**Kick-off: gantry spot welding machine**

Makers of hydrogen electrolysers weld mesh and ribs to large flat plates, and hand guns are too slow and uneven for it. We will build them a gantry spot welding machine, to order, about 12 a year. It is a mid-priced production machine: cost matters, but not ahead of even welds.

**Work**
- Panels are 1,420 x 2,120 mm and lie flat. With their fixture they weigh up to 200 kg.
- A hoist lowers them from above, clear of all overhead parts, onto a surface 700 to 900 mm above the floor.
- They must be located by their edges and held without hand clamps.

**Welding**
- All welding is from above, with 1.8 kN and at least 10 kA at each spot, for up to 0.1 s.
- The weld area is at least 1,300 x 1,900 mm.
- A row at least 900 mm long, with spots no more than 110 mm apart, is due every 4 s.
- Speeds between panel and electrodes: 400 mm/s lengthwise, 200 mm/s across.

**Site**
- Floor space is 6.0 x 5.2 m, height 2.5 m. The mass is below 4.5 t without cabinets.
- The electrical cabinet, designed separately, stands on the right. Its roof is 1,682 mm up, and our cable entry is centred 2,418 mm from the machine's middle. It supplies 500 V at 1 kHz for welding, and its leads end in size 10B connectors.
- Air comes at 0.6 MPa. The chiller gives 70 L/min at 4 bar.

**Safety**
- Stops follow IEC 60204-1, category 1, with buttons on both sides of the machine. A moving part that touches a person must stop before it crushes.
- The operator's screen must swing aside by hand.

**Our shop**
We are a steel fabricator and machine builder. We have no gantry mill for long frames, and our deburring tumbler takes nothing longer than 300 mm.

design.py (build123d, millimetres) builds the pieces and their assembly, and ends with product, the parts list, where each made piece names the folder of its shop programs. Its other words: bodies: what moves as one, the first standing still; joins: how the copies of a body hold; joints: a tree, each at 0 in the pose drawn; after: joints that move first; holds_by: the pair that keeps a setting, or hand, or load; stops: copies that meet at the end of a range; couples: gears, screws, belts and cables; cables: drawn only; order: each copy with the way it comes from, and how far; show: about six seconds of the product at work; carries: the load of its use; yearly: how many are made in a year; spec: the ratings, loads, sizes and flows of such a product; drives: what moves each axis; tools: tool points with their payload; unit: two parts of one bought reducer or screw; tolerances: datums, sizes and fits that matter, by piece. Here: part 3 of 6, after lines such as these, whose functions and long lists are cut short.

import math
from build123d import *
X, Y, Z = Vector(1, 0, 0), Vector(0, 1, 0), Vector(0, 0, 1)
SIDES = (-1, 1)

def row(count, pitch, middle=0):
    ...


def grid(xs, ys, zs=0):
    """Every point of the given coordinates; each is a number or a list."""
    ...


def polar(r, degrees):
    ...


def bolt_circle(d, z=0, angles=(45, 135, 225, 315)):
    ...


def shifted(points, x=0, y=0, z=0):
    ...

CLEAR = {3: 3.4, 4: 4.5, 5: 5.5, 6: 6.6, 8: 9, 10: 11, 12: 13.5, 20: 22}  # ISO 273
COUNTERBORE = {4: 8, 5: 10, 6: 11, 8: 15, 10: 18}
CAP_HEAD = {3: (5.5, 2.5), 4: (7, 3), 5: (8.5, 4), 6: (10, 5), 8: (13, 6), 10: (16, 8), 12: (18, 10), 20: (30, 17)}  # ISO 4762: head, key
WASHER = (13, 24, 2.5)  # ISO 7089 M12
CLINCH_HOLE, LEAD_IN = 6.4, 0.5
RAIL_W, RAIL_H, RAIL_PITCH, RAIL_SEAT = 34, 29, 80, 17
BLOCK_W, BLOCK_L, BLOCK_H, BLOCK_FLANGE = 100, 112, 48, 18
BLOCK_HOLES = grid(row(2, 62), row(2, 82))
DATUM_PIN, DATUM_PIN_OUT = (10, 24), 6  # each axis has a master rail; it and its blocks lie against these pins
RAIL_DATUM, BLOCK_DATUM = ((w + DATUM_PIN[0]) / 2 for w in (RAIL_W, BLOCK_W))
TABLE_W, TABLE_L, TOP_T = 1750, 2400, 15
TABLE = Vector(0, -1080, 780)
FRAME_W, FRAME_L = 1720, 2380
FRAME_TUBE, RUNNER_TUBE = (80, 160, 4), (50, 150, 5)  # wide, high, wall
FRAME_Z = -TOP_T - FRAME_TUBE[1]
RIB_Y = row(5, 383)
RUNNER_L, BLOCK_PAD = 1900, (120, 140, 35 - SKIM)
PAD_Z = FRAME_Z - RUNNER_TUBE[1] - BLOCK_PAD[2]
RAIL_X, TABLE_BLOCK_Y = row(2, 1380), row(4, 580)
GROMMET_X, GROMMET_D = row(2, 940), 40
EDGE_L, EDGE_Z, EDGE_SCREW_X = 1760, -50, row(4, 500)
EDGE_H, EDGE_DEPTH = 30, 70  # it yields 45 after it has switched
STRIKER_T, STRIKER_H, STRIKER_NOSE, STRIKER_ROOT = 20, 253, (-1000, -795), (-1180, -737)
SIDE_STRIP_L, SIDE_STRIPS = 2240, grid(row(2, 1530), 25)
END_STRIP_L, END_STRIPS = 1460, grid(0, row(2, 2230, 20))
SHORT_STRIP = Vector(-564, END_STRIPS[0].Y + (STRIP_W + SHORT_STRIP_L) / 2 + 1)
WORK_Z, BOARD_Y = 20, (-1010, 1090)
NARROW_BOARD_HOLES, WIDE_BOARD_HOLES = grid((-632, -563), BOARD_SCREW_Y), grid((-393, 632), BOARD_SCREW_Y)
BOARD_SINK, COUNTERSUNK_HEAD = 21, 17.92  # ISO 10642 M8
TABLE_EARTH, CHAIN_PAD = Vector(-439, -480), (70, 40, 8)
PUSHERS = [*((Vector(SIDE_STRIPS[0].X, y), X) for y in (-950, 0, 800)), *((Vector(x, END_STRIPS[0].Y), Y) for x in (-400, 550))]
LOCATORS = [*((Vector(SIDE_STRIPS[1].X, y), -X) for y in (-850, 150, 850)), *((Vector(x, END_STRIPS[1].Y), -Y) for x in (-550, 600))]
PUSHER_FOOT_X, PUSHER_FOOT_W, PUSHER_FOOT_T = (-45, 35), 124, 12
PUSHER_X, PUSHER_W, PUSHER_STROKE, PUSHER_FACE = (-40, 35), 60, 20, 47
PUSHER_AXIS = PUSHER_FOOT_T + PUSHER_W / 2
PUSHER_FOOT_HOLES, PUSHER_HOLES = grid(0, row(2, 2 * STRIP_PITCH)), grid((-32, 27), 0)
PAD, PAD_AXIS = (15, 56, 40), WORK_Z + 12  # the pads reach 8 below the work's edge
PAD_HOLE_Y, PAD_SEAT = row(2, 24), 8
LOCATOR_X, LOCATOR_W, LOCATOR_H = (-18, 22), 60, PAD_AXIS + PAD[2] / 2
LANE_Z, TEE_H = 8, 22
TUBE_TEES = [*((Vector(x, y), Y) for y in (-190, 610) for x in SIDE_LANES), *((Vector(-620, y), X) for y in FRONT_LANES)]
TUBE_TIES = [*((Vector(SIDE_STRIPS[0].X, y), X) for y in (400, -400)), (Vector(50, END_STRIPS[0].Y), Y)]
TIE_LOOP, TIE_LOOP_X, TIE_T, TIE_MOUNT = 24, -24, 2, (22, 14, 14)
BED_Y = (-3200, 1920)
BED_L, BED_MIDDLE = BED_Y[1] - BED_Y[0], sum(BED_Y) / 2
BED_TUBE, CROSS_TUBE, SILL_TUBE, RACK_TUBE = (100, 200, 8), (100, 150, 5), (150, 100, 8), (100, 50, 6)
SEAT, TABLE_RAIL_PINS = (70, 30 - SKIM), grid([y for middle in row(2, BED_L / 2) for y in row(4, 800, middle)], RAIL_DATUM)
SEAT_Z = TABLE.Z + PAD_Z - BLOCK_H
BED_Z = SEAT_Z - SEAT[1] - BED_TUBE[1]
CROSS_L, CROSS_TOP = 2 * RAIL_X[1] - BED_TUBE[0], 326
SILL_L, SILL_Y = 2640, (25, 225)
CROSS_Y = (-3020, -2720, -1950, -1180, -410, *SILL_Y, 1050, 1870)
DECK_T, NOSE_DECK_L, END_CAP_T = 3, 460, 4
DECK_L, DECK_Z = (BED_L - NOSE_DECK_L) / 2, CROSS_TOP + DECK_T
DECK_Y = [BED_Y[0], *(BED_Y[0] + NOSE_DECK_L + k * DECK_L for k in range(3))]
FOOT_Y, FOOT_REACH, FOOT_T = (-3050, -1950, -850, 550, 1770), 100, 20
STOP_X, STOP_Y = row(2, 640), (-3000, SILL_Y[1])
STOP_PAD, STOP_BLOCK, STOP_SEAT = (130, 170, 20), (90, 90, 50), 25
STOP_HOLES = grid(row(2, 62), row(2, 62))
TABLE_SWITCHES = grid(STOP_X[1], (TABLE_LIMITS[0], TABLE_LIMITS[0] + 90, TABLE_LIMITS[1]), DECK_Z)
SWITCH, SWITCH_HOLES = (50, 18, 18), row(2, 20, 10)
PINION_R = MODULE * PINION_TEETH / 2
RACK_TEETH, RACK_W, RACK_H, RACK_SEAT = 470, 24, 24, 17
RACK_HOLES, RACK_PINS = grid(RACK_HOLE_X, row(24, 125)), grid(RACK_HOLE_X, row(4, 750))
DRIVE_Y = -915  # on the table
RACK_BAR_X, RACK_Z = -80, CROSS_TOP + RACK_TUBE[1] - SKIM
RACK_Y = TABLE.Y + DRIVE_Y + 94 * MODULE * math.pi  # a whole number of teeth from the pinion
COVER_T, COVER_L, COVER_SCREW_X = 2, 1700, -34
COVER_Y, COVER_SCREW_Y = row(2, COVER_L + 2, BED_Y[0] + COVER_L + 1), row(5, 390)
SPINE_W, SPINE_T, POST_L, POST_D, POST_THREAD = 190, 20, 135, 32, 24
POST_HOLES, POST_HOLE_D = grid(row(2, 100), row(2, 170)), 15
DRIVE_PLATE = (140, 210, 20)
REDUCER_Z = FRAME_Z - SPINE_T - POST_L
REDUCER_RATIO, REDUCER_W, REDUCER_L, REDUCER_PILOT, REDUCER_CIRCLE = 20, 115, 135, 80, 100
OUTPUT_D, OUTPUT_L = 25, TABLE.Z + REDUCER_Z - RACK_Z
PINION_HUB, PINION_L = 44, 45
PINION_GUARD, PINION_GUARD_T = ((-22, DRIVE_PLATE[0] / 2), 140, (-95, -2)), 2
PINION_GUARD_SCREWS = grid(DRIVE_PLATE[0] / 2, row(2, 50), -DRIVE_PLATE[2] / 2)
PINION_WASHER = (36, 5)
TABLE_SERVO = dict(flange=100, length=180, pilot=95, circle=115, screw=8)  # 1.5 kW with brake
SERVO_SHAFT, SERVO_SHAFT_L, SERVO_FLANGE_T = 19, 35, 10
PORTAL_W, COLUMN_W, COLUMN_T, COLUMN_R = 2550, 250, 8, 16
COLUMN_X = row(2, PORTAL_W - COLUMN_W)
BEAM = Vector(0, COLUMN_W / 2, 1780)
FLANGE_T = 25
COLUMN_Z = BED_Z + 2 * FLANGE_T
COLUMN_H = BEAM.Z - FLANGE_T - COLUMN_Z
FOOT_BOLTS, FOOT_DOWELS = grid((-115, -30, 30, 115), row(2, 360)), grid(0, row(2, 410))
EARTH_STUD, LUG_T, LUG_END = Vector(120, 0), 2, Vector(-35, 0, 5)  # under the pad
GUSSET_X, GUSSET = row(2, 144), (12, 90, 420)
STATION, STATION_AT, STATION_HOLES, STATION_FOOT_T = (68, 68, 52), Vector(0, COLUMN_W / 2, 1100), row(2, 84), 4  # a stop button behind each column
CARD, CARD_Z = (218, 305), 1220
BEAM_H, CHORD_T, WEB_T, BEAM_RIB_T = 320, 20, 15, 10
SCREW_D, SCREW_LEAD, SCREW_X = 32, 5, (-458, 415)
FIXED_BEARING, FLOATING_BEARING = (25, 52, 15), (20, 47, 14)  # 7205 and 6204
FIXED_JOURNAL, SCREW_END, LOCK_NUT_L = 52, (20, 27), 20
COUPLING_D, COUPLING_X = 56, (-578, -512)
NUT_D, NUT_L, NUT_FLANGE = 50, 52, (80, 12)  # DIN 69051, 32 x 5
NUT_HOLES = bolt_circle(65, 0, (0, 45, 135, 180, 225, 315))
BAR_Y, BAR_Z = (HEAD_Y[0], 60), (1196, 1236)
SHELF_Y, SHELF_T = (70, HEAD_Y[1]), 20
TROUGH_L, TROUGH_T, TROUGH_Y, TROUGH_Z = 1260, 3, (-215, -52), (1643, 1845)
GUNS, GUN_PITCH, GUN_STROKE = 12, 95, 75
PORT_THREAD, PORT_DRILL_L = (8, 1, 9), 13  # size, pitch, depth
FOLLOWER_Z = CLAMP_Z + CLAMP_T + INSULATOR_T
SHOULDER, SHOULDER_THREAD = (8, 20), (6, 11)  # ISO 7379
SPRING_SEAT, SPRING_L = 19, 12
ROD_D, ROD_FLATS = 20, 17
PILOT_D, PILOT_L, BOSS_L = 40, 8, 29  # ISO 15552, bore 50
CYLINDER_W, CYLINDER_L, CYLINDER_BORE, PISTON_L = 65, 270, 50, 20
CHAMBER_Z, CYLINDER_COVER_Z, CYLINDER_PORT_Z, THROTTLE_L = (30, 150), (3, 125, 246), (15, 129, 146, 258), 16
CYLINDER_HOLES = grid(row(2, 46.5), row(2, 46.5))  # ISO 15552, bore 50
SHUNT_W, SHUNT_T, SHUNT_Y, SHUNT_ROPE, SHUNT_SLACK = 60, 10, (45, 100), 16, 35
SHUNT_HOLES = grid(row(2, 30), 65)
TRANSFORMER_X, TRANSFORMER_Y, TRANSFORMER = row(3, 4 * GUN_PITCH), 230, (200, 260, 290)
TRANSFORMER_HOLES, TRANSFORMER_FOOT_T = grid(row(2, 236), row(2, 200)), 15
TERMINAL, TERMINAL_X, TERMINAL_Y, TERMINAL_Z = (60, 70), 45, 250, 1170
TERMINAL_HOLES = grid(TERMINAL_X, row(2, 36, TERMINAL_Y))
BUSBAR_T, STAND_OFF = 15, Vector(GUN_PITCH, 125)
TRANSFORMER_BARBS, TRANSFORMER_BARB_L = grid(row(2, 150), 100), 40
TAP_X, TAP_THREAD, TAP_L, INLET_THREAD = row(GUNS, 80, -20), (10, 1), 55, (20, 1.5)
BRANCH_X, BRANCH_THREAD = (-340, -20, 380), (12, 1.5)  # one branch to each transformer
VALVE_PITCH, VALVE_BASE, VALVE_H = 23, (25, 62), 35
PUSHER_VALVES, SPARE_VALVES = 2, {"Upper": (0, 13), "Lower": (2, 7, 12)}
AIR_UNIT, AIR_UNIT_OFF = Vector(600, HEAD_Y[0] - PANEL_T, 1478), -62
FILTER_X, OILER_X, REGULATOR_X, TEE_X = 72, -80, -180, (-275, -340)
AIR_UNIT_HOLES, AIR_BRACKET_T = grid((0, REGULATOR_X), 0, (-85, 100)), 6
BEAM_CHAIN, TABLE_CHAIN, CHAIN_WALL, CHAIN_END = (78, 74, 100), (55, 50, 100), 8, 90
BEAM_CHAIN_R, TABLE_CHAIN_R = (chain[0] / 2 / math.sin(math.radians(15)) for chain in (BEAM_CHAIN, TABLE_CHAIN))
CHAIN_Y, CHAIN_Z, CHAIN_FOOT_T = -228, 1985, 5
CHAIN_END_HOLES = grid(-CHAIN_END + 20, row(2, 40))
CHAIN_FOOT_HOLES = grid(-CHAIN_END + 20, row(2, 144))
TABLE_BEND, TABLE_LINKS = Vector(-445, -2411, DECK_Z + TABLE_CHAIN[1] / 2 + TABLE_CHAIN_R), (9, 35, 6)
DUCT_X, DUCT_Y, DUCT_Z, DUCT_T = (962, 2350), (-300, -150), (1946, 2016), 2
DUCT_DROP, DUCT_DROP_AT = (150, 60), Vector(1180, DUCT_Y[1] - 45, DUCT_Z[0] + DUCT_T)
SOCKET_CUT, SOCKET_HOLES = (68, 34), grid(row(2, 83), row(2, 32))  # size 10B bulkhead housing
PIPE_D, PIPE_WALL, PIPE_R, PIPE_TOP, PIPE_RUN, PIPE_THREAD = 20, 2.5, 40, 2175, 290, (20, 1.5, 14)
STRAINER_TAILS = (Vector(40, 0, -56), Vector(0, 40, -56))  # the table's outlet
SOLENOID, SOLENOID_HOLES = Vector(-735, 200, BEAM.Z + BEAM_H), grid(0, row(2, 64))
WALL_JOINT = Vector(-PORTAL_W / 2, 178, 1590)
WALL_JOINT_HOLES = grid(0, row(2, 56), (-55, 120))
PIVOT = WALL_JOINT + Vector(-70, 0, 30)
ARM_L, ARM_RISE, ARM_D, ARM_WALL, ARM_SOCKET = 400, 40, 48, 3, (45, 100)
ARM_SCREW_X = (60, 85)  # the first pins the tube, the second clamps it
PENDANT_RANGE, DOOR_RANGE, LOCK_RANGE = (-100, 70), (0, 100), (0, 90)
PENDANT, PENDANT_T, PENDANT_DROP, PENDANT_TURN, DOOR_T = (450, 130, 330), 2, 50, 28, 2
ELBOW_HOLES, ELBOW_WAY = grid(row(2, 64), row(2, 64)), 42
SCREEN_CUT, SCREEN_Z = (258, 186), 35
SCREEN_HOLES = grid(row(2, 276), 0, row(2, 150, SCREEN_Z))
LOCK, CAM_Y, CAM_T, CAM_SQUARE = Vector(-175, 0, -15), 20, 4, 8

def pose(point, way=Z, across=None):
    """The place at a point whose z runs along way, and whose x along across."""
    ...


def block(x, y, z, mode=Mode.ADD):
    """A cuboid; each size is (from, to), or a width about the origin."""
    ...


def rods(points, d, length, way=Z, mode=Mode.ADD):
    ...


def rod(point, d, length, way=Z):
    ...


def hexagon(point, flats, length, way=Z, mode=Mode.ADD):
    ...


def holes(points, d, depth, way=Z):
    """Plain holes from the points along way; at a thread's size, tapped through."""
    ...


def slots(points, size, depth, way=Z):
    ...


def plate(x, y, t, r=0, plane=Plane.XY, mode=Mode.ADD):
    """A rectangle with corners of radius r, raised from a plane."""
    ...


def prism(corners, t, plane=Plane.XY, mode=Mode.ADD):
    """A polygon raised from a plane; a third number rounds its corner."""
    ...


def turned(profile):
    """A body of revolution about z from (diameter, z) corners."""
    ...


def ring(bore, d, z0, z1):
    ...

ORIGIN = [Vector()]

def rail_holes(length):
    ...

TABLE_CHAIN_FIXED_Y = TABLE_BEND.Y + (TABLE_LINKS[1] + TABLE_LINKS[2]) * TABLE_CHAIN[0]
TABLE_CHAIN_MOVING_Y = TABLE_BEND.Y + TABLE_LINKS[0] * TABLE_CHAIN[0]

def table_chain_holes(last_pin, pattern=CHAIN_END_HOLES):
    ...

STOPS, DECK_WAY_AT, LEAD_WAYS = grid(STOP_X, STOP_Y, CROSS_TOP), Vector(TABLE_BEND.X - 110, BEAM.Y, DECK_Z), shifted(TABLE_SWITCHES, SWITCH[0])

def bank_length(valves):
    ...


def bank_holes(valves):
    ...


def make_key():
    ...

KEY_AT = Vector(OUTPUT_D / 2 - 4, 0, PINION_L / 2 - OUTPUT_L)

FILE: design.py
def make_servo_rotor(flange, length, **_):
    with BuildPart() as rotor:
        rod((0, 0, SERVO_SHAFT_L), SERVO_SHAFT, SERVO_SHAFT_L + length - 20, -Z)
        rod((0, 0, -20.1), 0.55 * flange, length - 65.2, -Z)
    return rotor.part


def make_reducer_housing():
    with BuildPart() as housing:
        rod(Vector(), REDUCER_W, 95)
        plate(REDUCER_W + 1, REDUCER_W + 1, REDUCER_L - 95, 12, Plane.XY.offset(95))
        rod(Vector(), REDUCER_PILOT - 0.04, 4, -Z)
        for d, low, high in ((35.06, -4, 42), (90, 42, 95), (38.06, 95, 130), (22, 130, 131), (TABLE_SERVO["pilot"], 131, REDUCER_L)):
            holes(grid(0, 0, low), d, high - low)
        holes(bolt_circle(REDUCER_CIRCLE), 10, 24)
        holes(grid(0, 0, 115), 12, REDUCER_W, -Y)  # to the input's clamp screw
        holes(bolt_circle(TABLE_SERVO["circle"], REDUCER_L), 8, 20, -Z)
    return housing.part


def make_reducer_output():
    end, shoulder = LEAD_IN - OUTPUT_L, PINION_L - OUTPUT_L
    key = make_key()
    with BuildPart() as output:
        turned([(0, end), (OUTPUT_D - 2, end), (OUTPUT_D - 0.02, end + 1), (OUTPUT_D - 0.02, shoulder), (35, shoulder), (35, -7), (42, -7), (42, -4.1), (35, -4.1), (35, 42.1), (86, 42.1), (86, 70), (0, 70)])
        holes(grid(0, 0, end), 10, 28)
        with Locations(KEY_AT):
            add(key, mode=Mode.SUBTRACT)
    return output.part


def make_reducer_input():
    with BuildPart() as sun:
        turned([(0, 70.5), (20, 70.5), (20, 90), (46, 90), (46, 94.9), (38, 94.9), (38, 129.9), (0, 129.9)])
        holes(grid(0, 0, REDUCER_L), SERVO_SHAFT, SERVO_SHAFT_L + 1, -Z)
    return sun.part


def make_ball_screw():
    """Its origin is the shoulder at the fixed bearings."""
    (end_d, end_l), journal, length = SCREW_END, FIXED_BEARING[0], SCREW_X[1] - SCREW_X[0]
    far, groove = FLOATING_BEARING[0], length + FLOATING_BEARING[2]
    with BuildPart() as screw:
        rod(Vector(), SCREW_D, length)
        rod(Vector(), journal, FIXED_JOURNAL, -Z)
        rod(Vector(), end_d, FIXED_JOURNAL + end_l, -Z)
        turned([(0, length), (far, length), (far, groove), (far - 1, groove), (far - 1, groove + 1.3), (far, groove + 1.3), (far, groove + 4), (far - 2, groove + 5), (0, groove + 5)])
    return screw.part


def make_ball_nut():
    flange, t = NUT_FLANGE
    with BuildPart() as nut:
        rod(Vector(), flange, t)
        block(flange, 62, 2 * t, Mode.INTERSECT)
        rod(Vector(), NUT_D - 0.04, NUT_L - t, -Z)
        holes(grid(0, 0, t), SCREW_D + 0.06, NUT_L, -Z)
        holes(NUT_HOLES, CLEAR[8], t)
    return nut.part


def make_lock_nut():
    with BuildPart() as nut:
        turned([(FIXED_BEARING[0], 0), (33, 0), (38, 3), (38, LOCK_NUT_L), (FIXED_BEARING[0], LOCK_NUT_L)])
        with Locations((0, 0, LOCK_NUT_L)), PolarLocations(19, 4):
            Box(4, 5, 16, mode=Mode.SUBTRACT)
    return nut.part


def make_circlip():
    with BuildPart() as clip:
        ring(FLOATING_BEARING[0] - 1, 25, 0, 1.2)
        block((0, 15), 3, 4, Mode.SUBTRACT)
    return clip.part


def make_coupling():
    length, hub = COUPLING_X[1] - COUPLING_X[0], 21
    folds = [(COUPLING_D - 2 - 8 * (k % 2 == 0), hub + 3 * k) for k in range(9)]
    with BuildPart() as coupling:
        turned([(SERVO_SHAFT, 0), (COUPLING_D, 0), (COUPLING_D, hub), *folds, (COUPLING_D, length - hub), (COUPLING_D, length), (SCREW_END[0], length), (SCREW_END[0], length - hub), (42, length - hub), (42, hub), (SERVO_SHAFT, hub)])
        for seat in grid(-8, 19, (13, length - 10)):  # clamp screws
            holes([seat], 10, COUPLING_D, -X)
            rod(seat, CAP_HEAD[5][0], 5, -X)
            hexagon(seat - X * 2, CAP_HEAD[5][1], 3, -X, Mode.SUBTRACT)
    return coupling.part


def chain_links(pins, h, w, barred):
    """Outer and inner side plates from pin to pin in the x-z plane, and cross bars in the first links."""
    links = [((Vector(*a) + Vector(*b)) / 2, Vector(*b) - Vector(*a)) for a, b in zip(pins, pins[1:])]
    pitch, inside = links[0][1].length, w / 2 - CHAIN_WALL
    kinds = {}
    for inner in (0, 1):
        with BuildPart() as link:
            for side in SIDES:
                plate(pitch + (0.1 if inner else 0.9) * h, h - inner, side * (CHAIN_WALL - 2.5 * inner), 0 if inner else 0.45 * h, Plane.XY.offset(side * (inside + 0.5 * inner)))
            kinds[inner, False] = link.part
            for side in SIDES:
                block(0.3 * h, row(2, 5, side * (h / 2 - 4)), w - CHAIN_WALL)
            kinds[inner, True] = link.part
    add([Plane.XZ * Location(middle, math.degrees(math.atan2(run.Y, run.X))) * kinds[k % 2, k < barred] for k, (middle, run) in enumerate(links)], clean=False)


def chain_end(pin, z, w, foot):
    """End bracket behind the last pin; foot is the range of heights of its screw plate."""
    for side in SIDES:
        block((pin - CHAIN_END, pin), (side * w / 2, side * (w / 2 - CHAIN_WALL)), z)
    block((pin - CHAIN_END, pin - CHAIN_END + 40), w, foot)
    holes(shifted(CHAIN_END_HOLES, pin, 0, foot[0]), 7, foot[1] - foot[0])


def chain_pins(pitch, r, upper, lower):
    return [*((-k * pitch, r) for k in range(upper, 0, -1)), *(polar(r, 90 - 30 * k) for k in range(7)), *((-k * pitch, -r) for k in range(1, lower + 1))]


def make_beam_chain(links):
    (pitch, h, w), r = BEAM_CHAIN, BEAM_CHAIN_R
    with BuildPart() as chain:
        chain_links(chain_pins(pitch, r, links, 0), h, w, links + 4)
        chain_end(-links * pitch, row(2, h, r), w, (r - h / 2, r - h / 2 + CHAIN_FOOT_T))
    return chain.part


def make_beam_chain_run(links):
    (pitch, h, w), r = BEAM_CHAIN, BEAM_CHAIN_R
    floor, w = TROUGH_Z[0] + TROUGH_T - CHAIN_Z + r, w - 2 * CHAIN_WALL - 0.4
    with BuildPart() as run:
        chain_links([(-k * pitch, -r) for k in range(links + 1)], h, w, links)
        chain_end(-links * pitch, (floor, floor + h), w, (floor, floor + CHAIN_FOOT_T))
    return run.part


def make_chain_pin():
    with BuildPart() as pin:
        turned([(4, 0), (26, 0), (26, 1.5), (22, 3), (4, 3)])
    return pin.part


def make_table_chain():
    (pitch, h, w), r, (upper, lower, _) = TABLE_CHAIN, TABLE_CHAIN_R, TABLE_LINKS
    top = TABLE.Z + FRAME_Z - CHAIN_PAD[2] - TABLE_BEND.Z
    with BuildPart() as chain:
        chain_links(chain_pins(pitch, r, upper, lower), h - 1, w, upper + 6 + lower)
        chain_end(-upper * pitch, (r - h / 2, top), w, (top - CHAIN_FOOT_T, top))
    return chain.part


def make_table_chain_anchor():
    (pitch, h, w), r, (_, lower, links) = TABLE_CHAIN, TABLE_CHAIN_R, TABLE_LINKS
    end, floor, outside = -(lower + links) * pitch, -r - h / 2, w + 2 * CHAIN_WALL + 0.4
    with BuildPart() as anchor:
        chain_links([(-(lower + k) * pitch, -r) for k in range(links + 1)], h - 1, outside, 0)
        block((end - CHAIN_END, end), outside, (floor, floor + h + 8))
        block((end - CHAIN_END, end - CHAIN_END + 40), 166, (floor, floor + CHAIN_FOOT_T))
        block((end - CHAIN_END, end), w + 0.4, (floor, floor + h + 2), Mode.SUBTRACT)
        holes(shifted(CHAIN_FOOT_HOLES, end, 0, floor), 7, CHAIN_FOOT_T)
    return anchor.part


def make_weld_cylinder():
    """Tandem cylinder; its origin is the face that stands on the gun bar."""
    ports = grid(0, -CYLINDER_W / 2, CYLINDER_PORT_Z)
    with BuildPart() as cylinder:
        plate(CYLINDER_W - 4, CYLINDER_W - 4, CYLINDER_L, 8)
        for z in CYLINDER_COVER_Z:
            plate(CYLINDER_W, CYLINDER_W, 24, 6, Plane.XY.offset(z))
        rod(Vector(), PILOT_D - 0.2, BOSS_L, -Z)
        rods(ports, 15, THROTTLE_L, -Y)  # push-in throttle fittings
        holes(ports, 8, THROTTLE_L, -Y)
        holes(grid(0, 0, CHAMBER_Z), CYLINDER_BORE, PISTON_L + GUN_STROKE)
        holes(grid(0, 0, -BOSS_L), ROD_D, CHAMBER_Z[1] + BOSS_L)
        holes(ports, 5, 17, Y)
        for z, way in zip(CYLINDER_PORT_Z, (Z, -Z, Z, -Z)):
            holes(grid(0, -18, z), 4, 16, way)
        holes(CYLINDER_HOLES, 8, 22)
    return cylinder.part


ROD_END = FOLLOWER_Z + SPRING_SEAT + SPRING_L - BAR_Z[1]


def make_piston_rod():
    with BuildPart() as piston:
        rod((0, 0, ROD_END), ROD_D - 0.06, CHAMBER_Z[1] + GUN_STROKE - ROD_END)
        rods(shifted(grid(0, 0, CHAMBER_Z), z=GUN_STROKE), CYLINDER_BORE - 0.1, PISTON_L)
        for side in SIDES:
            block(ROD_D, (side * ROD_D, side * ROD_FLATS / 2), (ROD_END + 30, ROD_END + 42), Mode.SUBTRACT)
        holes(grid(0, 0, ROD_END), SHOULDER_THREAD[0], 15)
    return piston.part


def make_reed_switch():
    with BuildPart() as reed:
        block(8, (0, 6), 28)
    return reed.part


def make_disc_springs():
    """Five nested pairs, 12.5 long when free: 0.9 kN as fitted, 3.8 kN when flat."""
    pairs, t = 5, 2
    step = SPRING_L / pairs
    rims = [k * step + (k % 2) * (step - t) for k in range(pairs)]
    outside = [corner for k, z in enumerate(rims) for corner in ([(11, k * step), (18, z)] if k % 2 else [(18, z), (18, z + t)])]
    with BuildPart() as stack:
        turned([(8.2, 0), *outside, (11, SPRING_L), (8.2, SPRING_L)])
    return stack.part


BUSBAR_Z = TERMINAL_Z - BUSBAR_T


def make_shunt_end():
    """A pressed copper end; its contact face is z = 0."""
    with BuildPart() as end:
        prism([(SHUNT_Y[0], 0), (SHUNT_Y[0], -SHUNT_T), (78, -SHUNT_T), (88, -SHUNT_ROPE - 2), (SHUNT_Y[1], -SHUNT_ROPE - 2), (SHUNT_Y[1], 0)], SHUNT_W, Plane.YZ.offset(-SHUNT_W / 2))
        holes(SHUNT_HOLES, CLEAR[8], SHUNT_T, -Z)
    return end.part


TRANSFORMER_PLUG = Vector(0, -70, TRANSFORMER[2] + 22)


def make_transformer():
    w, length, h = TRANSFORMER
    with BuildPart() as transformer:
        plate(w, length, h, 12)
        plate(w + 64, length - 20, TRANSFORMER_FOOT_T, 6)
        block(w + 12, 130, (60, h - 50))  # core
        block(70, row(2, 44, TRANSFORMER_PLUG.Y), (h, h + 44))  # plug: primary, thermal cut-out, current coil
        rods(TRANSFORMER_BARBS, 11, TRANSFORMER_BARB_L, -Z)
        for side in SIDES:
            block(row(2, TERMINAL[0], side * TERMINAL_X), row(2, TERMINAL[1], TERMINAL_Y - TRANSFORMER_Y), (TERMINAL_Z - BAR_Z[1], 0))
        holes(terminal_holes(), 10, 20)
        holes(TRANSFORMER_HOLES, CLEAR[10], TRANSFORMER_FOOT_T)
    return transformer.part


def terminal_holes():
    return [Vector(side * p.X, p.Y - TRANSFORMER_Y, TERMINAL_Z - BAR_Z[1]) for side in SIDES for p in TERMINAL_HOLES]


STAND_OFF_L = BAR_Z[1] - SHELF_T - TERMINAL_Z


def make_stand_off(flats, length, size, stud, depth):
    with BuildPart() as post:
        hexagon(Vector(), flats, length)
        rod(Vector(), size, stud, -Z)
        holes(grid(0, 0, length), size, depth, -Z)
    return post.part


def nipple(size, stud, flats, body, tail, length, bore):
    """A threaded stud toward -z, a hexagon and a hose tail."""
    rod(Vector(), size, stud, -Z)
    hexagon(Vector(), flats, body)
    rod(Vector(), tail, length)
    holes(grid(0, 0, -stud), bore, stud + length)


def ferrule(end, way=Z):
    rod(way * end, 25, 22, -way)


BARB_L, FITTING_L, FLOW_TEE_L, HOSE_TAIL_L, PIPE_END_L = 20, 20, 110, 45, 30


def make_hose_barb():
    with BuildPart() as barb:
        nipple(PORT_THREAD[0], 5, 11, 5, 7, BARB_L, 5)
    return barb.part


def make_branch_barb():
    with BuildPart() as barb:
        nipple(BRANCH_THREAD[0], 6, 17, 5, 11, BARB_L, 8)
    return barb.part


def make_push_in_fitting():
    with BuildPart() as fitting:
        nipple(PORT_THREAD[0], 5, 14, 8, 13, FITTING_L, 5)
    return fitting.part


def make_tube_tee():
    with BuildPart() as tee:
        block(18, 16, (0, 2 * LANE_Z))
        rod((-22, 0, LANE_Z), 15, 44, X)
        rod((0, 0, LANE_Z), 14, TEE_H)
        holes(grid(-22, 0, LANE_Z), 10.2, 44, X)
        holes(grid(0, 0, LANE_Z), 8, TEE_H)
    return tee.part


def make_tube_tie():
    with BuildPart() as tie:
        plate((TIE_LOOP_X, 9), 16, TIE_T, 3)
        plate(row(2, TIE_LOOP + 3, TIE_LOOP_X), (0, TIE_LOOP + 2 * TIE_T), 6, 5, Plane.XZ.offset(-3))
        plate(row(2, TIE_LOOP, TIE_LOOP_X), (TIE_T, TIE_T + TIE_LOOP), 6, 4, Plane.XZ.offset(-3), Mode.SUBTRACT)
        holes(ORIGIN, CLEAR[8], TIE_T)
    return tie.part


def make_tie_mount():
    w, length, h = TIE_MOUNT
    with BuildPart() as mount:
        plate(w, length, h, 3)
        block(w, 6, (h - 3.5, h - 1.5), Mode.SUBTRACT)
        holes(ORIGIN, 6, 9)
    return mount.part


def make_hose_tail():
    with BuildPart() as tail:
        ferrule(HOSE_TAIL_L)
        nipple(INLET_THREAD[0], 10, 27, 12, 19, HOSE_TAIL_L, 15)
    return tail.part


def make_pipe_hose_tail():
    with BuildPart() as tail:
        hexagon((0, 0, 6), 27, PIPE_THREAD[2] + 4, -Z)
        rod(Vector(), 19, PIPE_END_L)
        ferrule(PIPE_END_L)
        holes(ORIGIN, 15, PIPE_END_L)
        holes(grid(0, 0, 2), PIPE_D, PIPE_THREAD[2], -Z)
    return tail.part


def make_flow_tee():
    with BuildPart() as tee:
        rod((0, 0, 30), 18, 62, X)
        ferrule(FLOW_TEE_L)
        nipple(INLET_THREAD[0], 10, 27, 75, 19, FLOW_TEE_L, 15)
    return tee.part


def make_flow_switch():
    with BuildPart() as switch:
        plate((62, 96), 30, 88, 4, Plane.XY.offset(-32))
    return switch.part


def make_water_tap():
    with BuildPart() as tap:
        block(18, 18, (18, 40))
        rod((0, 0, 29), 7, 14, Y)
        block(26, (14, 18), (25, 33))  # wing handle
        nipple(TAP_THREAD[0], 6, 14, 12, 8, TAP_L, 6)
    return tap.part


def make_valve_base(valves):
    (t, h), length = VALVE_BASE, bank_length(valves)
    with BuildPart() as base:
        block(length, (-t, 0), h)
        rod((-length / 2 - 22, -t / 2, 0), 18, length + 44, X)  # supply fittings
        holes(bank_holes(valves), CLEAR[5], t, -Y)
    return base.part


VALVE_PORTS = grid(0, -VALVE_BASE[0] - VALVE_H - 12, row(2, 26))
COIL_LEAD = Vector(0, -52, -104)


def make_solenoid_valve():
    with BuildPart() as valve:
        block(VALVE_PITCH - 1, (-VALVE_BASE[0] - VALVE_H, -VALVE_BASE[0]), 66)
        rods(VALVE_PORTS, 14, 12, Y)
    return valve.part


def make_outlet_plug():
    with BuildPart() as plug:
        turned([(0, 0), (8, 0), (8, 6), (11, 6), (11, 14), (0, 14)])
    return plug.part


def make_valve_coil():
    with BuildPart() as coil:
        block(VALVE_PITCH - 2, (-58, -28), (-75, -33))
        block(VALVE_PITCH - 5, (-72, -40), (-92, -56))  # plug
        rod(COIL_LEAD, 11, 12)
    return coil.part


PUSHER_REGULATOR_AT, PUSHER_REGULATOR_L = Vector(-bank_length(PUSHER_VALVES) / 2 - 22, -VALVE_BASE[0] / 2), 40


def make_pusher_regulator():
    with BuildPart() as regulator:
        block((-PUSHER_REGULATOR_L, 0), (-20, 10), 30)
        rod((-PUSHER_REGULATOR_L / 2, 0, 0), 28, 60, -Y)  # locking knob
    return regulator.part


def make_silencer():
    with BuildPart() as silencer:
        hexagon(Vector(), 14, 6)
        turned([(0, 6), (12, 6), (8, 24), (0, 24)])
    return silencer.part


def air_bracket(x):
    heights = [p.Z for p in AIR_UNIT_HOLES[:2]]
    block(row(2, 24, x), (-AIR_BRACKET_T, 0), (heights[0] - 12, heights[1] + 12))
    block(row(2, 16, x), (AIR_UNIT_OFF, 0), 40)
    holes(grid(x, 0, heights), CLEAR[5], AIR_BRACKET_T, -Y)


AIR_BODY_W = 88
AIR_INLET = Vector(FILTER_X + 72, AIR_UNIT_OFF, 45)


def make_air_spacer():
    with BuildPart() as spacer:
        block((OILER_X + AIR_BODY_W / 2, FILTER_X - AIR_BODY_W / 2), row(2, 50, AIR_UNIT_OFF), 50)
        air_bracket(0)
        block((-28, -8), row(2, 20, AIR_UNIT_OFF), (25, 80))  # pressure switch
        rod((4, AIR_UNIT_OFF, 0), 22, 70, -Z)
    return spacer.part


def make_filter_regulator():
    with BuildPart() as unit:
        plate(AIR_BODY_W, AIR_BODY_W - 8, 70, 12, Plane.XY.offset(-40))
        turned([(0, -125), (60, -125), (68, -118), (68, 30), (62, 30), (62, 92), (50, 100), (50, 165), (42, 172), (0, 172)])
        holes(bolt_circle(53, 108, range(0, 360, 30)), 6, 64)  # the knob's flutes
        rod(Vector(), 26, AIR_INLET.X - FILTER_X + 14, X)
        rod((AIR_INLET.X - FILTER_X, 0, 0), 22, AIR_INLET.Z)
    return unit.part


def make_lubricator():
    with BuildPart() as unit:
        plate(AIR_BODY_W, AIR_BODY_W - 8, 70, 12, Plane.XY.offset(-40))
        turned([(0, -125), (60, -125), (68, -118), (68, 0), (0, 0)])
    return unit.part


def make_drain_bowl():
    with BuildPart() as bowl:
        turned([(0, -136), (16, -136), (16, -108), (38, -108), (48, -98), (48, 0), (42, 0), (42, -96), (0, -102)])
    return bowl.part


def make_precision_regulator():
    with BuildPart() as regulator:
        block(84, row(2, 60, AIR_UNIT_OFF), (-28, 80))
        air_bracket(0)
        rod((0, AIR_UNIT_OFF, 0), 26, OILER_X - REGULATOR_X - AIR_BODY_W / 2, X)
    return regulator.part


def make_air_tee():
    with BuildPart() as tee:
        rod((REGULATOR_X - 42, 0, 0), 22, REGULATOR_X - 42 - TEE_X[1] + 12, -X)
        rod((TEE_X[0] - 32, 0, 0), 32, 64, X)
        rod((TEE_X[0], 0, 0), 28, 34, -Z)
        rods(grid(TEE_X, 0), 17, 56, -Z)
    return tee.part


def make_pressure_gauge():
    with BuildPart() as gauge:
        turned([(0, 0), (14, 0), (14, 6), (46, 6), (46, 26), (40, 26), (40, 22), (0, 22)])
        block((-3, 16), 2, (22, 23))
    return gauge.part


def make_pusher_cylinder():
    """Its origin is on its axis, above the strip."""
    (back, front), half = PUSHER_X, PUSHER_W / 2
    with BuildPart() as cylinder:
        plate(PUSHER_W, PUSHER_W, front - back, 5, Plane.YZ.offset(back))
        for y in row(2, 16):
            block(PUSHER_X, row(2, 4, y), (half - 3, half), Mode.SUBTRACT)  # switch grooves
        block((back, back + 2), 5, PUSHER_W, Mode.SUBTRACT)
        holes(grid(back + 16, 0), CYLINDER_BORE, front - back - 32, X)
        holes(grid(front, 0), 16, 16, -X)
        holes([Vector(front, k, k) for k in row(2, 46)], 6, 40, -X)
        holes(shifted(PUSHER_HOLES, z=-half), 6, 17)
        for side in SIDES:
            holes(shifted(PUSHER_HOLES, y=side * half), PORT_THREAD[0], PORT_THREAD[2], Y * -side)
    return cylinder.part


def make_pusher_rod():
    back, front = PUSHER_X
    with BuildPart() as piston:
        rod((back + 16, 0, 0), CYLINDER_BORE - 0.1, front - back - 32 - PUSHER_STROKE, X)
        rod((back + 16, 0, 0), 15.94, front - back - 14, X)
        rods([Vector(front + 2, k, k) for k in row(2, 46)], 5.94, 40, -X)
        plate(PUSHER_W, PUSHER_W - 2, PUSHER_FACE - front - 2, 4, Plane.YZ.offset(front + 2))
        holes(grid(PUSHER_FACE, PAD_HOLE_Y, PAD_AXIS - PUSHER_AXIS), 5, PUSHER_FACE - front - 2, -X)
    return piston.part


EDGE_SEAT = 8


def make_safety_edge():
    half = EDGE_H / 2
    with BuildPart() as edge:
        prism([(0, -half), (0, half), (-EDGE_DEPTH, half, half - 1), (-EDGE_DEPTH, -half, half - 1)], EDGE_L, Plane.YZ.offset(-EDGE_L / 2))
        holes(grid(EDGE_SCREW_X, 0), CLEAR[4], EDGE_SEAT, -Y)
        holes(grid(EDGE_SCREW_X, -EDGE_SEAT), COUNTERBORE[4], EDGE_DEPTH, -Y)
    return edge.part


def make_stop_station():
    """Its cable comes in from behind."""
    w, length, h = STATION
    with BuildPart() as station:
        plate(w, length, h, 6)
        plate(w - 20, STATION_HOLES[1] * 2 + 14, STATION_FOOT_T, 5)
        holes(grid(0, 0, h), 22, 17, -Z)
        holes(grid(0, STATION_HOLES), CLEAR[4], STATION_FOOT_T)
    return station.part


def make_grommet(d, wall, bore):
    with BuildPart() as grommet:
        turned([(bore, 3), (d + 4, 3), (d + 8, 0), (d, 0), (d, -wall), (d + 1.4, -wall), (d - 2, -wall - 3), (d - 5, -wall - 3), (d - 5, 0), (bore, 0)])
    return grommet.part

def make_edge_trim():
    with BuildPart() as trim:
        for more, low, high in ((8, 0, 2), (0, -DUCT_T, 0), (1.4, -DUCT_T - 2, -DUCT_T)):
            with BuildSketch(Plane.XY.offset(low)):
                SlotOverall(*(size + more for size in DUCT_DROP))
            extrude(amount=high - low)
        slots(grid(0, 0, -DUCT_T - 2), [size - 3 for size in DUCT_DROP], DUCT_T + 4)
    return trim.part


def make_card_holder():
    with BuildPart() as holder:
        plate(*CARD, 3, 6, Plane.XZ)
        plate(CARD[0] - 16, CARD[1] - 16, 1, 0, Plane.XZ.offset(2), Mode.SUBTRACT)
    return holder.part


def make_card_window():
    with BuildPart() as window:
        plate(CARD[0] - 16, CARD[1] - 16, 0.8, 0, Plane.XZ.offset(2))
    return window.part


def make_socket():
    with BuildPart() as socket:
        plate(93, 43, -4, 4)
        plate(73, 43, -28, 4)
        plate(SOCKET_CUT[0] - 2, SOCKET_CUT[1] - 2, 15, 2)
        plate(64, 34, 14, 2, Plane.XY.offset(-28), Mode.SUBTRACT)
        for side in SIDES:
            block(50, (side * 21.5, side * 28), (-34, -18))  # locking lever
        holes(SOCKET_HOLES, CLEAR[4], 4, -Z)
    return socket.part


BALL_VALVE_L, BALL_VALVE_STEM = 105, Vector(0, 35, 30)


def make_ball_valve():
    with BuildPart() as valve:
        hexagon(Vector(), 27, 70, Y)
        rod((0, 18, 0), 35, 34, Y)
        rod(Vector(), 17, BALL_VALVE_L, Y)
        rod(BALL_VALVE_STEM, 14, 20, -Z)
        holes(ORIGIN, 13, BALL_VALVE_L, Y)
        holes(ORIGIN, PIPE_D, PIPE_THREAD[2] + 2, Y)
    return valve.part


def make_valve_lever():
    with BuildPart() as lever:
        prism([(-9, 0), (16, 0), (30, 12), (95, 6), (95, 11), (29, 16), (14, 4), (-9, 4)], 16, Plane.XZ.offset(-8))
    return lever.part


def make_strainer():
    with BuildPart() as strainer:
        rod((0, 0, -66), 34, 66)
        hexagon(Vector(), 30, PIPE_THREAD[2] - 2)
        rod((0, 0, -18), 28, 24, X)
        hexagon((24, 0, -18), 30, 14, X)
        for tail, way in zip(STRAINER_TAILS, (X, Y)):
            rod(tail, 12, tail.dot(way) - 12, -way)
        holes(grid(0, 0, -3), PIPE_D, PIPE_THREAD[2] + 3)
    return strainer.part


def make_water_valve():
    with BuildPart() as valve:
        plate(30, 84, 6, 4)
        hexagon((-45, 0, 20), 30, 90, X)
        rod((-70, 0, 20), 17, 140, X)
        holes(SOLENOID_HOLES, CLEAR[6], 6)
    return valve.part


def make_water_valve_coil():
    with BuildPart() as coil:
        block(56, 36, (35, 72))
        plate(90, 40, 42, 4, Plane.XY.offset(72))
    return coil.part


ELBOW_W, ARM_WAY, STOP_PEG_R = 62, 40, 28


def elbow(rise):
    """A cast corner that stands on z = 0 and takes the arm toward +x."""
    half, (floor, mouth) = ELBOW_W / 2, ARM_SOCKET
    prism([(-half, 0), (half, 0), (half, rise - half), (mouth, rise - half), (mouth, rise + half), (5, rise + half, 12), (-half, rise - 5, 12)], ELBOW_W, Plane.XZ.offset(-half))
    holes(grid(floor, 0, rise), ARM_D + 0.3, mouth, X)
    holes(grid(0, 0, rise), ARM_WAY - 2, mouth, X)
    holes(grid(ARM_SCREW_X, 0, rise), 6, half, -Z)


def make_wall_joint():
    reach, top = WALL_JOINT.X - PIVOT.X, PIVOT.Z - WALL_JOINT.Z
    heights = [p.Z for p in WALL_JOINT_HOLES]
    with BuildPart() as joint:
        plate(80, (min(heights) - 14, max(heights) + 14), -12, 8, Plane.YZ)
        block((-reach, 0), 56, (-top, top))
        rod((-reach, 0, -top), 72, 2 * top)
        holes(grid(-reach, 0, top), 46, 2 * top - 6, -Z)
        holes(grid(-reach, 0, top - 10), 50, 4, -Z)
        holes(ORIGIN, 25, reach, -X)
        holes(WALL_JOINT_HOLES, CLEAR[8], 12, -X)
        with BuildSketch(Plane((-reach, 0, top))):
            with BuildLine(mode=Mode.PRIVATE):
                swing = CenterArc((0, 0), STOP_PEG_R, 180 + PENDANT_RANGE[0], PENDANT_RANGE[1] - PENDANT_RANGE[0])
            SlotArc(swing, 5.1)
        extrude(amount=-6, dir=Z, mode=Mode.SUBTRACT)
    return joint.part


def make_wall_joint_swivel():
    with BuildPart() as swivel:
        elbow(ARM_RISE)
        rod(Vector(), 45.94, 13.9, -Z)
        rod((0, 0, -10), 49.8, 3.9, -Z)
        rod((STOP_PEG_R, 0, 0), 5, 5, -Z)
        holes(grid(0, 0, -14), ARM_WAY, ARM_RISE + 13)
    return swivel.part


def make_box_elbow():
    flange = Plane.XY.rotated((0, 0, PENDANT_TURN))
    with BuildPart() as corner:
        elbow(ARM_RISE + PENDANT_DROP)
        plate(82, 82, 12, 8, flange)
        holes([flange.from_local_coords(p) for p in ELBOW_HOLES], 6, 12)
        holes(ORIGIN, ARM_WAY, ARM_RISE + PENDANT_DROP - 1)
    return corner.part


def make_touch_panel():
    with BuildPart() as panel:
        plate(296, row(2, 210, SCREEN_Z), -10, 8, Plane.XZ)
        plate(222, row(2, 135, SCREEN_Z), 1, 2, Plane.XZ.offset(-10), Mode.SUBTRACT)
        plate(SCREEN_CUT[0] - 2, row(2, SCREEN_CUT[1] - 2, SCREEN_Z), 36, 4, Plane.XZ)
        holes(SCREEN_HOLES, 4, 8, Y)
    return panel.part


def make_button(d, h):
    with BuildPart() as button:
        turned([(0, -16), (22, -16), (22, 0), (29, 0), (29, h / 2), (d, h / 2), (d, h - 3), (d - 8, h), (0, h)])
    return button.part


def make_contact_block():
    with BuildPart() as contacts:
        plate(30, 40, 45, 3)
        holes(ORIGIN, 22, 17)
    return contacts.part


CAM_SEAT = -DOOR_T - CAM_Y + CAM_T / 2


def make_door_lock():
    with BuildPart() as housing:
        turned([(16.06, -16), (22, -16), (22, 0), (29, 0), (29, 5), (16.06, 5)])
    return housing.part


def make_lock_insert():
    with BuildPart() as insert:
        turned([(0, CAM_SEAT), (19, CAM_SEAT), (19, -16.05), (16, -16.05), (16, 5.05), (20, 5.05), (20, 8), (16, 10), (0, 10)])
        block(CAM_SQUARE, CAM_SQUARE, (CAM_SEAT - CAM_T + 0.5, CAM_SEAT))
        block(20, 2, (7, 10), Mode.SUBTRACT)
        holes(grid(0, 0, CAM_SEAT - CAM_T), 6, 15)
    return insert.part


def make_lock_ring_nut():
    with BuildPart() as nut:
        hexagon(Vector(), 27, 6)
        holes(ORIGIN, 22, 6)
    return nut.part


def make_lock_cam():
    with BuildPart() as cam:
        plate((-PENDANT[0] / 2 - LOCK.X - 2, 12), 20, CAM_T, 3)
        block(CAM_SQUARE + 0.05, CAM_SQUARE + 0.05, (0, CAM_T), Mode.SUBTRACT)
    return cam.part


def make_door_hinge():
    """The leaf on the box, with the pin; its origin is the middle of the knuckle."""
    with BuildPart() as hinge:
        block((-5, -1), (6.5, 31), 44)
        for low in (-22, 10):
            block((-5, -1), (0, 7), (low, low + 12))
            rod((0, 0, low), 12, 12)
        rod((0, 0, -22), 5, 44)
        holes(grid(-5, 21, row(2, 24)), CLEAR[5], 4, X)
    return hinge.part


def make_hinge_leaf():
    with BuildPart() as leaf:
        block((-29, -6.5), (1, 5), 44)
        block((-7, 0), (1, 5), 19.8)
        rod((0, 0, -9.9), 12, 19.8)
        holes(grid(0, 0, -10), 5.06, 20)
        holes(grid(-19, 5, row(2, 24)), CLEAR[5], 4, -Y)
    return leaf.part


# ======== Where the copies stand

PLACES, BODY_OF, SCREWS, NUTS = {}, {}, {}, {}


def place(body, name, points=ORIGIN, way=Z, across=None, on=(Location(),)):
    """Copies at the points, with their z along way, on each of the frames; body is one name, or one for each frame."""
    for k, frame in enumerate(on):
        for point in points:
            PLACES.setdefault(name, []).append(frame * pose(point, way, across))
            BODY_OF[f"{name}-{len(PLACES[name])}"] = body if isinstance(body, str) else body[k]


def screws(body, name, size, points, way=Z, on=(Location(),)):
    """Screws whose heads bear at the points and look along way."""
    SCREWS[name] = size if len(size) == 3 else ("ISO4762", *size)
    place(body, name, points, way, on=on)


def frames(*names):
    return [frame for name in names for frame in PLACES[name]]


def nuts(name, grip, count=None):
    """A nut on each of these screws, or on the first few, so far from its head."""
    screw = f"{name} screw"
    NUTS[f"{name} nut"] = SCREWS[screw][1]
    place(BODY_OF[f"{screw}-1"], f"{name} nut", grid(0, 0, -grip), -Z, on=frames(screw)[:count])


def earth(body, point, way, across, on):
    """A lug on bare metal under a screw of its own; its wire leaves against across."""
    place(body, "Earth lug", [point], way, across, on)
    screws(body, "Earth stud", ("DIN6900", 8, 16), grid(0, 0, LUG_T), on=frames("Earth lug")[-1:])


def datum_pins(body, name, points, way, on):
    """Pins that stand out along way from the points."""
    place(body, name, shifted(points, *way * (DATUM_PIN_OUT - DATUM_PIN[1])), way, on=on)


def tie_mounts(body, name, length, points, way, wall, on=(Location(),)):
    """Mounts for cable ties behind a wall; the heads of their screws bear at the points and look along way."""
    screws(body, f"{name} tie screw", ("ISO7380", 6, length), points, way, on)
    place(body, f"{name} tie mount", grid(0, 0, -wall), -Z, on=frames(f"{name} tie screw"))


COVER_SCREW, PANEL_SCREW, HINGE_SCREW = ("ISO7380", 6, 12), ("ISO7380", 6, 16), ("ISO7380", 5, 10)
DECKS = [(f"{side} {panel}", k) for side in ("Left", "Right") for k, panel in enumerate(("nose deck", "deck", "far deck"))]

# ---- Bed
place("frame", "Bed beam", grid(RAIL_X, BED_MIDDLE, BED_Z + BED_TUBE[1] / 2), across=Y)
place("frame", "Bed end cap", grid(RAIL_X, (BED_Y[0] - END_CAP_T, BED_Y[1]), BED_Z + BED_TUBE[1] / 2), Y)
place("frame", "Cross member", grid(0, CROSS_Y, CROSS_TOP - CROSS_TUBE[1] / 2))
place("frame", "Sill", grid(0, SILL_Y, BED_Z - SILL_TUBE[1] / 2))
for name, x in zip(("Master rail seat", "Rail seat"), RAIL_X):
    place("frame", name, grid(x, BED_MIDDLE, SEAT_Z), across=Y)
datum_pins("frame", "Table rail pin", TABLE_RAIL_PINS, Z, frames("Master rail seat"))
place("frame", "Rack bar", grid(RACK_BAR_X, BED_MIDDLE, CROSS_TOP + RACK_TUBE[1] / 2), across=Y)
for name, k in DECKS:
    place("frame", name, grid(0, DECK_Y[k], CROSS_TOP))
place("frame", "Deck grommet", [DECK_WAY_AT])
place("frame", "Lead grommet", LEAD_WAYS)
for side, x in zip(SIDES, RAIL_X):
    place("frame", "Foot plate", grid(x, FOOT_Y, BED_Z - FOOT_T), across=X * side)
place("frame", "Levelling foot", grid(FOOT_REACH, 0, FOOT_T - BED_Z), on=frames("Foot plate"))
place("frame", "Foot nut", grid(FOOT_REACH, 0, FOOT_T), on=frames("Foot plate"))
place("frame", "Column pad", grid(COLUMN_X, BEAM.Y, BED_Z))
earth("frame", EARTH_STUD, -Z, X, frames("Column pad")[1:])
place("frame", "Stop pad", STOPS)
place("frame", "Stop block", grid(0, 0, STOP_PAD[2]), on=frames("Stop pad"))
screws("frame", "Stop block screw", (10, 40), shifted(STOP_HOLES, z=STOP_SEAT), on=frames("Stop block"))
for k, side in enumerate(SIDES):
    place("frame", "Table buffer", grid(0, -side * STOP_BLOCK[1] / 2, STOP_BLOCK[2] / 2), Y * -side, on=frames("Stop block")[k::2])
place("frame", "Table rail", grid(RAIL_X, row(2, BED_L / 2, BED_MIDDLE), SEAT_Z), across=Y)
screws("frame", "Table rail screw", (8, 30), grid(rail_holes(BED_L / 2), 0, RAIL_SEAT), on=frames("Table rail"))
place("frame", "Rack", grid(-PINION_R, RACK_Y, RACK_Z))
screws("frame", "Rack screw", (6, 25), shifted(RACK_HOLES, z=RACK_SEAT), on=frames("Rack"))
place("frame", "Rack dowel", shifted(RACK_PINS, z=-RACK_TUBE[2]), on=frames("Rack"))
place("frame", "Rack cover", grid(RACK_BAR_X, COVER_Y, RACK_Z))
screws("frame", "Rack cover screw", COVER_SCREW, grid(COVER_SCREW_X, COVER_SCREW_Y, COVER_T), on=frames("Rack cover"))
place("frame", "Table switch", TABLE_SWITCHES)
screws("frame", "Table switch screw", (3, 25), grid(SWITCH_HOLES, 0, SWITCH[2]), on=frames("Table switch"))
place("frame", "Table chain anchor", [TABLE_BEND], across=-Y)
screws("frame", "Anchor screw", PANEL_SCREW, shifted(table_chain_holes(TABLE_CHAIN_FIXED_Y, CHAIN_FOOT_HOLES), z=DECK_Z + CHAIN_FOOT_T))
nuts("Anchor", CHAIN_FOOT_T + DECK_T)

# ---- Table
ON_TABLE = [Location(TABLE)]
TUBE_Z = FRAME_Z + FRAME_TUBE[1] / 2
place("table", "Table top", grid(0, 0, -TOP_T), on=ON_TABLE)
place("table", "Side strip", shifted(SIDE_STRIPS, z=-TOP_T), across=Y, on=ON_TABLE)
place("table", "End strip", shifted(END_STRIPS, z=-TOP_T), on=ON_TABLE)
place("table", "Short strip", [SHORT_STRIP - Z * TOP_T], across=Y, on=ON_TABLE)
for side in SIDES:
    place("table", "Table side tube", grid(side * (FRAME_W - FRAME_TUBE[0]) / 2, 0, TUBE_Z), across=Y * side, on=ON_TABLE)
    place("table", "Table end tube", grid(0, side * (FRAME_L - FRAME_TUBE[0]) / 2, TUBE_Z), across=X * -side, on=ON_TABLE)
place("table", "Table rib", grid(0, RIB_Y, TUBE_Z), on=ON_TABLE)
place("table", "Runner", grid(RAIL_X, 0, FRAME_Z - RUNNER_TUBE[1] / 2), across=Y, on=ON_TABLE)
for name, x in zip(("Master block pad", "Block pad"), RAIL_X):
    place("table", name, grid(x, TABLE_BLOCK_Y, PAD_Z), across=Y, on=ON_TABLE)
    place("table", "Table guide block", grid(0, 0, -BLOCK_H), on=frames(name))
    screws("table", "Table block screw", (10, 50), shifted(BLOCK_HOLES, z=BLOCK_PAD[2]), on=frames(name))
datum_pins("table", "Table block pin", grid(0, BLOCK_DATUM), -Z, frames("Master block pad"))
place("table", "Striker", shifted(grid(STOP_X, STRIKER_NOSE[0], FRAME_Z - STRIKER_H), -STRIKER_T / 2), X, on=ON_TABLE)
place("table", "Drive spine", grid(0, DRIVE_Y, FRAME_Z - SPINE_T), on=ON_TABLE)
ON_REDUCER = [Location(TABLE + Vector(0, DRIVE_Y, REDUCER_Z))]
place("table", "Drive post", POST_HOLES, on=ON_REDUCER)
place("table", "Drive plate", grid(0, 0, -DRIVE_PLATE[2]), on=ON_REDUCER)
screws("table", "Drive plate screw", (12, 40), POST_HOLES, -Z, on=frames("Drive plate"))
place("table", "Post washer", shifted(POST_HOLES, z=SPINE_T), on=frames("Drive spine"))
screws("table", "Post screw", (12, 40), grid(0, 0, WASHER[2]), on=frames("Post washer"))
place("table", "Pinion guard", on=ON_REDUCER)
place("table", "Guard skirt", across=-X, on=ON_REDUCER)
screws("table", "Pinion guard screw", COVER_SCREW, shifted(PINION_GUARD_SCREWS, PINION_GUARD_T), X, on=frames("Pinion guard", "Guard skirt"))
place("table", "Reducer housing", on=ON_REDUCER)
screws("table", "Reducer screw", (10, 40), bolt_circle(REDUCER_CIRCLE), -Z, on=frames("Drive plate"))
place("table", "Table servo stator", grid(0, 0, REDUCER_L), -Z, -X, on=ON_REDUCER)
screws("table", "Table servo screw", (8, 25), bolt_circle(TABLE_SERVO["circle"], -SERVO_FLANGE_T), -Z, on=frames("Table servo stator"))
place("table rotor", "Table servo rotor", on=frames("Table servo stator"))
place("table rotor", "Reducer input", on=ON_REDUCER)
place("pinion", "Reducer output", on=ON_REDUCER)
place("pinion", "Pinion key", [KEY_AT], on=ON_REDUCER)
place("pinion", "Pinion", grid(0, 0, -OUTPUT_L), on=ON_REDUCER)
place("pinion", "Pinion washer", way=-Z, on=frames("Pinion"))
screws("pinion", "Pinion screw", (10, 30), grid(0, 0, PINION_WASHER[1]), on=frames("Pinion washer"))
place("table", "Table chain", [TABLE_BEND], across=-Y)
place("table", "Chain pad", grid(TABLE_BEND.X, RIB_Y[0], FRAME_Z - CHAIN_PAD[2]), on=ON_TABLE)
screws("table", "Table chain screw", COVER_SCREW, shifted(table_chain_holes(TABLE_CHAIN_MOVING_Y), z=TABLE.Z + FRAME_Z - CHAIN_PAD[2] - CHAIN_FOOT_T), -Z)
earth("table", TABLE_EARTH - Z * TOP_T, -Z, Y, ON_TABLE)
place("table", "Narrow board", on=ON_TABLE)
place("table", "Wide board", on=ON_TABLE)
screws("table", "Work board screw", ("ISO10642", 8, 30), shifted(NARROW_BOARD_HOLES + WIDE_BOARD_HOLES, z=WORK_Z - (BOARD_SINK - COUNTERSUNK_HEAD) / 2), on=ON_TABLE)
place("table", "Safety edge", grid(0, -FRAME_TUBE[0] / 2, EDGE_Z - TUBE_Z), on=frames("Table end tube"))
screws("table", "Safety edge screw", (4, 16), grid(EDGE_SCREW_X, -EDGE_SEAT), -Y, on=frames("Safety edge"))
place("table", "Grommet", grid(GROMMET_X, -FRAME_TUBE[0] / 2), -Y, on=frames("Table end tube"))

PUSHER_BODIES = [f"pusher {k + 1}" for k in range(len(PUSHERS))]
for point, facing in PUSHERS:
    side = -1 if facing == X else 1
    place("table", "Pusher foot", [point], across=facing, on=ON_TABLE)
    place("table", "Pusher fitting", shifted(PUSHER_HOLES, 0, side * PUSHER_W / 2, PUSHER_AXIS), Y * side, on=frames("Pusher foot")[-1:])
place("table", "Pusher cylinder", grid(0, 0, PUSHER_AXIS), on=frames("Pusher foot"))
screws("table", "Pusher screw", (6, 20), shifted(PUSHER_HOLES, z=PUSHER_FOOT_T - 5), -Z, on=frames("Pusher foot"))
screws("table", "Pusher foot screw", (8, 25), shifted(PUSHER_FOOT_HOLES, z=PUSHER_FOOT_T), on=frames("Pusher foot"))
place(PUSHER_BODIES, "Pusher rod", on=frames("Pusher cylinder"))
place(PUSHER_BODIES, "Pusher pad", grid(PUSHER_FACE, 0, PAD_AXIS - PUSHER_AXIS), X, on=frames("Pusher cylinder"))
screws(PUSHER_BODIES, "Pusher pad screw", (5, 16), grid(PAD_HOLE_Y, 0, PAD_SEAT), on=frames("Pusher pad"))
for point, along in TUBE_TEES:
    place("table", "Tube tee", [point], across=along, on=ON_TABLE)
for point, facing in TUBE_TIES:
    place("table", "Tube tie", [point], across=facing, on=ON_TABLE)
screws("table", "Tube tie screw", (8, 12), grid(0, 0, TIE_T), on=frames("Tube tie"))
for point, facing in LOCATORS:
    place("table", "Locator", [point], across=facing, on=ON_TABLE)
screws("table", "Locator screw", (8, 25), shifted(PUSHER_FOOT_HOLES, z=PUSHER_FOOT_T), on=frames("Locator"))
place("table", "Locator pad", grid(LOCATOR_X[1], 0, PAD_AXIS), X, on=frames("Locator"))
screws("table", "Locator pad screw", (5, 16), grid(PAD_HOLE_Y, 0, PAD_SEAT), on=frames("Locator pad"))

# ---- Portal
ON_COLUMNS, ON_BEAM = [Location((x, BEAM.Y, COLUMN_Z)) for x in COLUMN_X], [Location(BEAM)]
place("frame", "Column front", on=ON_COLUMNS)
place("frame", "Left column back", on=ON_COLUMNS[:1])
place("frame", "Right column back", on=ON_COLUMNS[1:])
place("frame", "Column foot", grid(0, 0, -FLANGE_T), on=ON_COLUMNS)
place("frame", "Column cap", grid(0, 0, COLUMN_H), on=ON_COLUMNS)
place("frame", "Gusset", shifted(grid(GUSSET_X, COLUMN_W / 2), -GUSSET[0] / 2), X, on=[column * Rot(Z=turn) for column in ON_COLUMNS for turn in (0, 180)])
screws("frame", "Column bolt", (20, 45), FOOT_BOLTS, on=ON_COLUMNS)
place("frame", "Column dowel", shifted(FOOT_DOWELS, z=-20), on=frames("Column foot"))
place("frame", "Beam bottom", on=ON_BEAM)
place("frame", "Front web", grid(0, -COLUMN_W / 2, CHORD_T), on=ON_BEAM)
place("frame", "Rear web", grid(0, COLUMN_W / 2 - WEB_T, CHORD_T), on=ON_BEAM)
